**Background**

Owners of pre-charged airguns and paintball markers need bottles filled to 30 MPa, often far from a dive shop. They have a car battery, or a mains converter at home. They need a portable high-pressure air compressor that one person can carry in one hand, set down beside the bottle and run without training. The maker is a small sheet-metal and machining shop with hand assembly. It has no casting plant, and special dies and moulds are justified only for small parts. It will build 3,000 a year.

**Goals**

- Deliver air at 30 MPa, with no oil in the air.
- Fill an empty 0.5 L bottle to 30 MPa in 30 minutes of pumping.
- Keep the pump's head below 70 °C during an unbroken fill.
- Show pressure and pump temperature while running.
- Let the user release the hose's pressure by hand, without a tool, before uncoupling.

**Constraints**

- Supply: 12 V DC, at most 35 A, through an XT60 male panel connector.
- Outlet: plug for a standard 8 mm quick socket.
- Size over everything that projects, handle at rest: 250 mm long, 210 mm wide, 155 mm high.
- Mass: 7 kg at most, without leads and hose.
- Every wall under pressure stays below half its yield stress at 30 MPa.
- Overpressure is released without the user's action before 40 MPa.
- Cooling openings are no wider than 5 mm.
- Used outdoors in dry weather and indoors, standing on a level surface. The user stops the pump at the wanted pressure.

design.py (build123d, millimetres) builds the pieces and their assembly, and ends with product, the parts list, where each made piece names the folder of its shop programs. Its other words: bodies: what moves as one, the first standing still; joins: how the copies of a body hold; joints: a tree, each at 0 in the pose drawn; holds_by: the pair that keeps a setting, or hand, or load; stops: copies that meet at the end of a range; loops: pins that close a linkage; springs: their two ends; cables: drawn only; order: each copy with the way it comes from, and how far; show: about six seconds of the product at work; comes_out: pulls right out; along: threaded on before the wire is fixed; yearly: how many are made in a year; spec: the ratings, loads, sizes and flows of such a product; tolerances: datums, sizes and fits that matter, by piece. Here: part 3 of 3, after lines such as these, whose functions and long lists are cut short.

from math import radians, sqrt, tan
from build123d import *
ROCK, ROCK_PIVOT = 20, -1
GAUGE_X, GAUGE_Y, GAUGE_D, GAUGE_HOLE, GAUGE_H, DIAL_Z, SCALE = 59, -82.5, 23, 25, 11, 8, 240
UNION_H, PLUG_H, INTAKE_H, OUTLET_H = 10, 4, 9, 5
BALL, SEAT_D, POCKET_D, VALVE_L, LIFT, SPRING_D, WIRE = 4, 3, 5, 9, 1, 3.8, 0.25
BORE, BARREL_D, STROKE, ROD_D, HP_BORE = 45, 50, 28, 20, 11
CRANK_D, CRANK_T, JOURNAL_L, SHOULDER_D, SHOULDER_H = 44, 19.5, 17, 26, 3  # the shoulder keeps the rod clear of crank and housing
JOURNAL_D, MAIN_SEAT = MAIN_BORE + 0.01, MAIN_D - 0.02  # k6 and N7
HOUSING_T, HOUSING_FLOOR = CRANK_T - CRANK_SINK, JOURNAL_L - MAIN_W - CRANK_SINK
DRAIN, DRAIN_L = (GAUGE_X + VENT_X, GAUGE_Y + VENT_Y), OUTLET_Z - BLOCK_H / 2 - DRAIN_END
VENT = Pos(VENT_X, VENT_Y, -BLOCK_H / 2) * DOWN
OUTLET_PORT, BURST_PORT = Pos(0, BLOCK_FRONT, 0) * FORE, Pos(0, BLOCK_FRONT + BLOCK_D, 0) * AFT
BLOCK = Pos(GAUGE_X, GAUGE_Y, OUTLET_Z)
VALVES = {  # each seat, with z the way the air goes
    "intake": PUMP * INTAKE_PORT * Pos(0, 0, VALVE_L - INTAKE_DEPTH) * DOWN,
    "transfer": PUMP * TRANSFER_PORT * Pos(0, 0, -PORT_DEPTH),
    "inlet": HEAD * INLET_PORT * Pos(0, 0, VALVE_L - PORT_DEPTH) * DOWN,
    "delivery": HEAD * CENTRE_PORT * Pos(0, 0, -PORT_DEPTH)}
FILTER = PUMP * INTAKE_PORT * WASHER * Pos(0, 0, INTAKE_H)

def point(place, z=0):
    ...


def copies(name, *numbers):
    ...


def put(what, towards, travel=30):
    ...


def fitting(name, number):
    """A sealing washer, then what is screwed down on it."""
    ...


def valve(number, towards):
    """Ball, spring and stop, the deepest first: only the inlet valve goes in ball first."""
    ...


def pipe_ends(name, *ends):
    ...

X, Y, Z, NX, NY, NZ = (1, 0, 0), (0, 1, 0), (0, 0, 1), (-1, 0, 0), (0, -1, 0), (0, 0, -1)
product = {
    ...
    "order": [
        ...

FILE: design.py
        {"group": "front head", "steps": [
            {"put": ["Front head-1"]}, put("Valve seat-1", NY), put("@cylinder", Y), put("@Union-2", Z), *fitting("Union-3", 3),
            put("@Valve plug-1", NY), put("Probe-1", NY), put("Probe screw-1", NY)]},
        {"group": "pump", "steps": [
            {"put": ["Rear head-1"]}, put("Valve seat-2", Z), put("Rod bush-1", Y), put("Rod O-ring-1", NY), put("Rod seal-1", NY), put("Barrel O-ring-1", NY),
            *valve(1, NZ), *fitting("Intake seat-1", 5), put("@Union-1", Z),  # the intake valve is loaded into the head, port up
            put("@piston", NY, 90), put("Barrel-1", NY, 70), put("@front head", NY, 60)]},
        pipe_ends("Transfer pipe-1", 1, 2), pipe_ends("Delivery pipe-1", 3, 4),
        {"group": "manifold", "steps": [
            {"put": ["Manifold-1"]}, *fitting("Union-4", 4), *fitting("Burst plug-1", 8),
            *fitting(["Gauge-1", "Gauge dial-1", "Gauge needle-1", "Gauge lens-1"], 7)]},
        {"group": "crank", "steps": [{"put": ["Crank-1"]}, put(["Bearing inner ring-1", "Bearing outer ring-1"], X), put("Crank retaining ring-1", X)]},
        {"group": "housing", "steps": [{"put": ["Bearing housing-1"]}, put("@crank", NX), put("Housing retaining ring-1", NX)]},  # a sleeve presses on the outer ring
        {"group": "motor", "steps": [{"put": ["Gear motor-1", "Motor shaft-1"]}, put("Key-1", NX)]},
        {"group": "drive", "steps": [
            {"put": ["@bracket"]}, put("@housing", NX, 70), put("@motor", X), put(copies("Bracket screw", 4), NX, 70),
            put(["Roller inner ring-1", "Roller outer ring-1"], NX, 50), put("Roller washer-1", NX, 50), put("Roller screw-1", NX, 50), put("Yoke-1", NX, 50),
            put("@pump", NY, 80), put(copies("Tie bolt", 4), NY, 110),
            put("Guide bush-1", Z), put("Guide screw-1", Z), put("@Transfer pipe-1", Z), put("@Delivery pipe-1", X, 120), put("@manifold", Z, 50)]},
        {"put": ["@drive"], "path": [[0, 4.5, 0], [0, 0, 41], [0, -2.8, 0], [0, 0, 100]]},
        # A second spanner holds the block while the plug is tightened; the delivery pipe's nuts are tightened after all screws
        *fitting("Outlet plug-1", 9), put(copies("Manifold screw", 2), NY), put(copies("Motor screw", 4), NZ),
        put("Drain pipe-1", NZ, 100), put("Intake filter-1", NZ),
        put(["Fan switch-1", "Fan rocker-1"], NY), put(["Pump switch-1", "Pump rocker-1"], NY, 40),
        {"put": ["Cable clip-1"], "path": [[0, 1, 0], [0, 0, 10], [0, 30, 0], [0, 0, 60]]}, put("Cable clip-2", Z),
        {"group": "strap", "steps": [{"put": ["Handle strip-1"]}, put("Handle grip-1", Y, 160)]},  # the grip is moulded on, not slid
        {"group": "cover", "steps": [
            {"put": ["Cover-1"]}, put(["Display-1", "Display window-1"], Z), put("@strap", Z), put(copies("Handle spacer", 2), Z),
            put(copies("Handle cap", 2), Z), put(copies("Handle screw", 2), Z), put(copies("Handle nut", 2), NZ, 130)]},
        put("@cover", Z, 130),
        put(copies("Cover screw", 2), Z), put(copies("Cover screw", *range(3, 8)), NX), put(copies("Cover screw", *range(8, 13)), X),
        put("Bleed screw-1", X, 40)],

    "show": [
        {"move": {"fan switch": ROCK}, "seconds": 0.4},
        {"move": {"pump switch": ROCK, "fan": 360}, "light": True, "seconds": 0.4},
        {"move": {"crank": 90, "fan": 720, "intake": LIFT, "delivery": LIFT}, "seconds": 0.3, "steady": True},
        {"move": {"crank": 270, "fan": 1440, "intake": 0, "delivery": 0, "transfer": LIFT, "inlet": LIFT}, "seconds": 0.6, "steady": True},
        {"move": {"crank": 1440, "fan": 4320, "transfer": 0, "inlet": 0, "needle": SCALE * 30 / 40}, "seconds": 2.6, "steady": True},
        {"move": {"pump switch": 0, "fan": 4680}, "seconds": 0.4},
        {"move": {"bleed": 720, "needle": 0, "fan": 6120}, "seconds": 1.4}],
    "tolerances": {  # the main bearing's seats
        "Crank": {"features": [{"at": [0, JOURNAL_D / 2, JOURNAL_L / 2], "size": "js6", "ra": 0.8}]},
        "Bearing housing": {"features": [{"at": [0, MAIN_SEAT / 2, HOUSING_T / 2], "size": "JS7"}]}},
    "spec": {
        "size": [None, None, 135], "grams": 5200, "volts": 12, "watts": 350,
        # Gas and friction average 500 N over a stroke; the armature's inertia carries the peaks near dead centre
        "work": [{"drive": "crank", "by": "motor", "out": "piston", "travel": STROKE, "newtons": 500, "rated": 11000}],
        "loads": [{"joint": "crank", "newton_metres": 22}, {"on": "Piston-1", "newtons": 3700, "way": NY}, {"on": "Handle grip-1", "newtons": 55, "way": Z},
                  *[{"in": name, "bar": 300} for name in ("Manifold-1", "Delivery pipe-1", "HP cylinder-1", "Outlet plug-1")],
                  *[{"in": name, "bar": 32} for name in ("Transfer pipe-1", "Barrel-1")]],
        "flows": [{"of": "air", "bar": 300, "in": point(FILTER), "out": point(BLOCK * OUTLET_PORT, OUTLET_H + 12),
                   "open": {name: LIFT for name in VALVES}, "shut": {name: 0 for name in VALVES}, "bore": 1},
                  {"of": "air", "bar": 300, "in": point(BLOCK * OUTLET_PORT, OUTLET_H + 12), "out": point(BLOCK * VENT, DRAIN_L - 1),
                   "open": {"bleed": 720}, "shut": {"bleed": 0}, "bore": 1}]}}
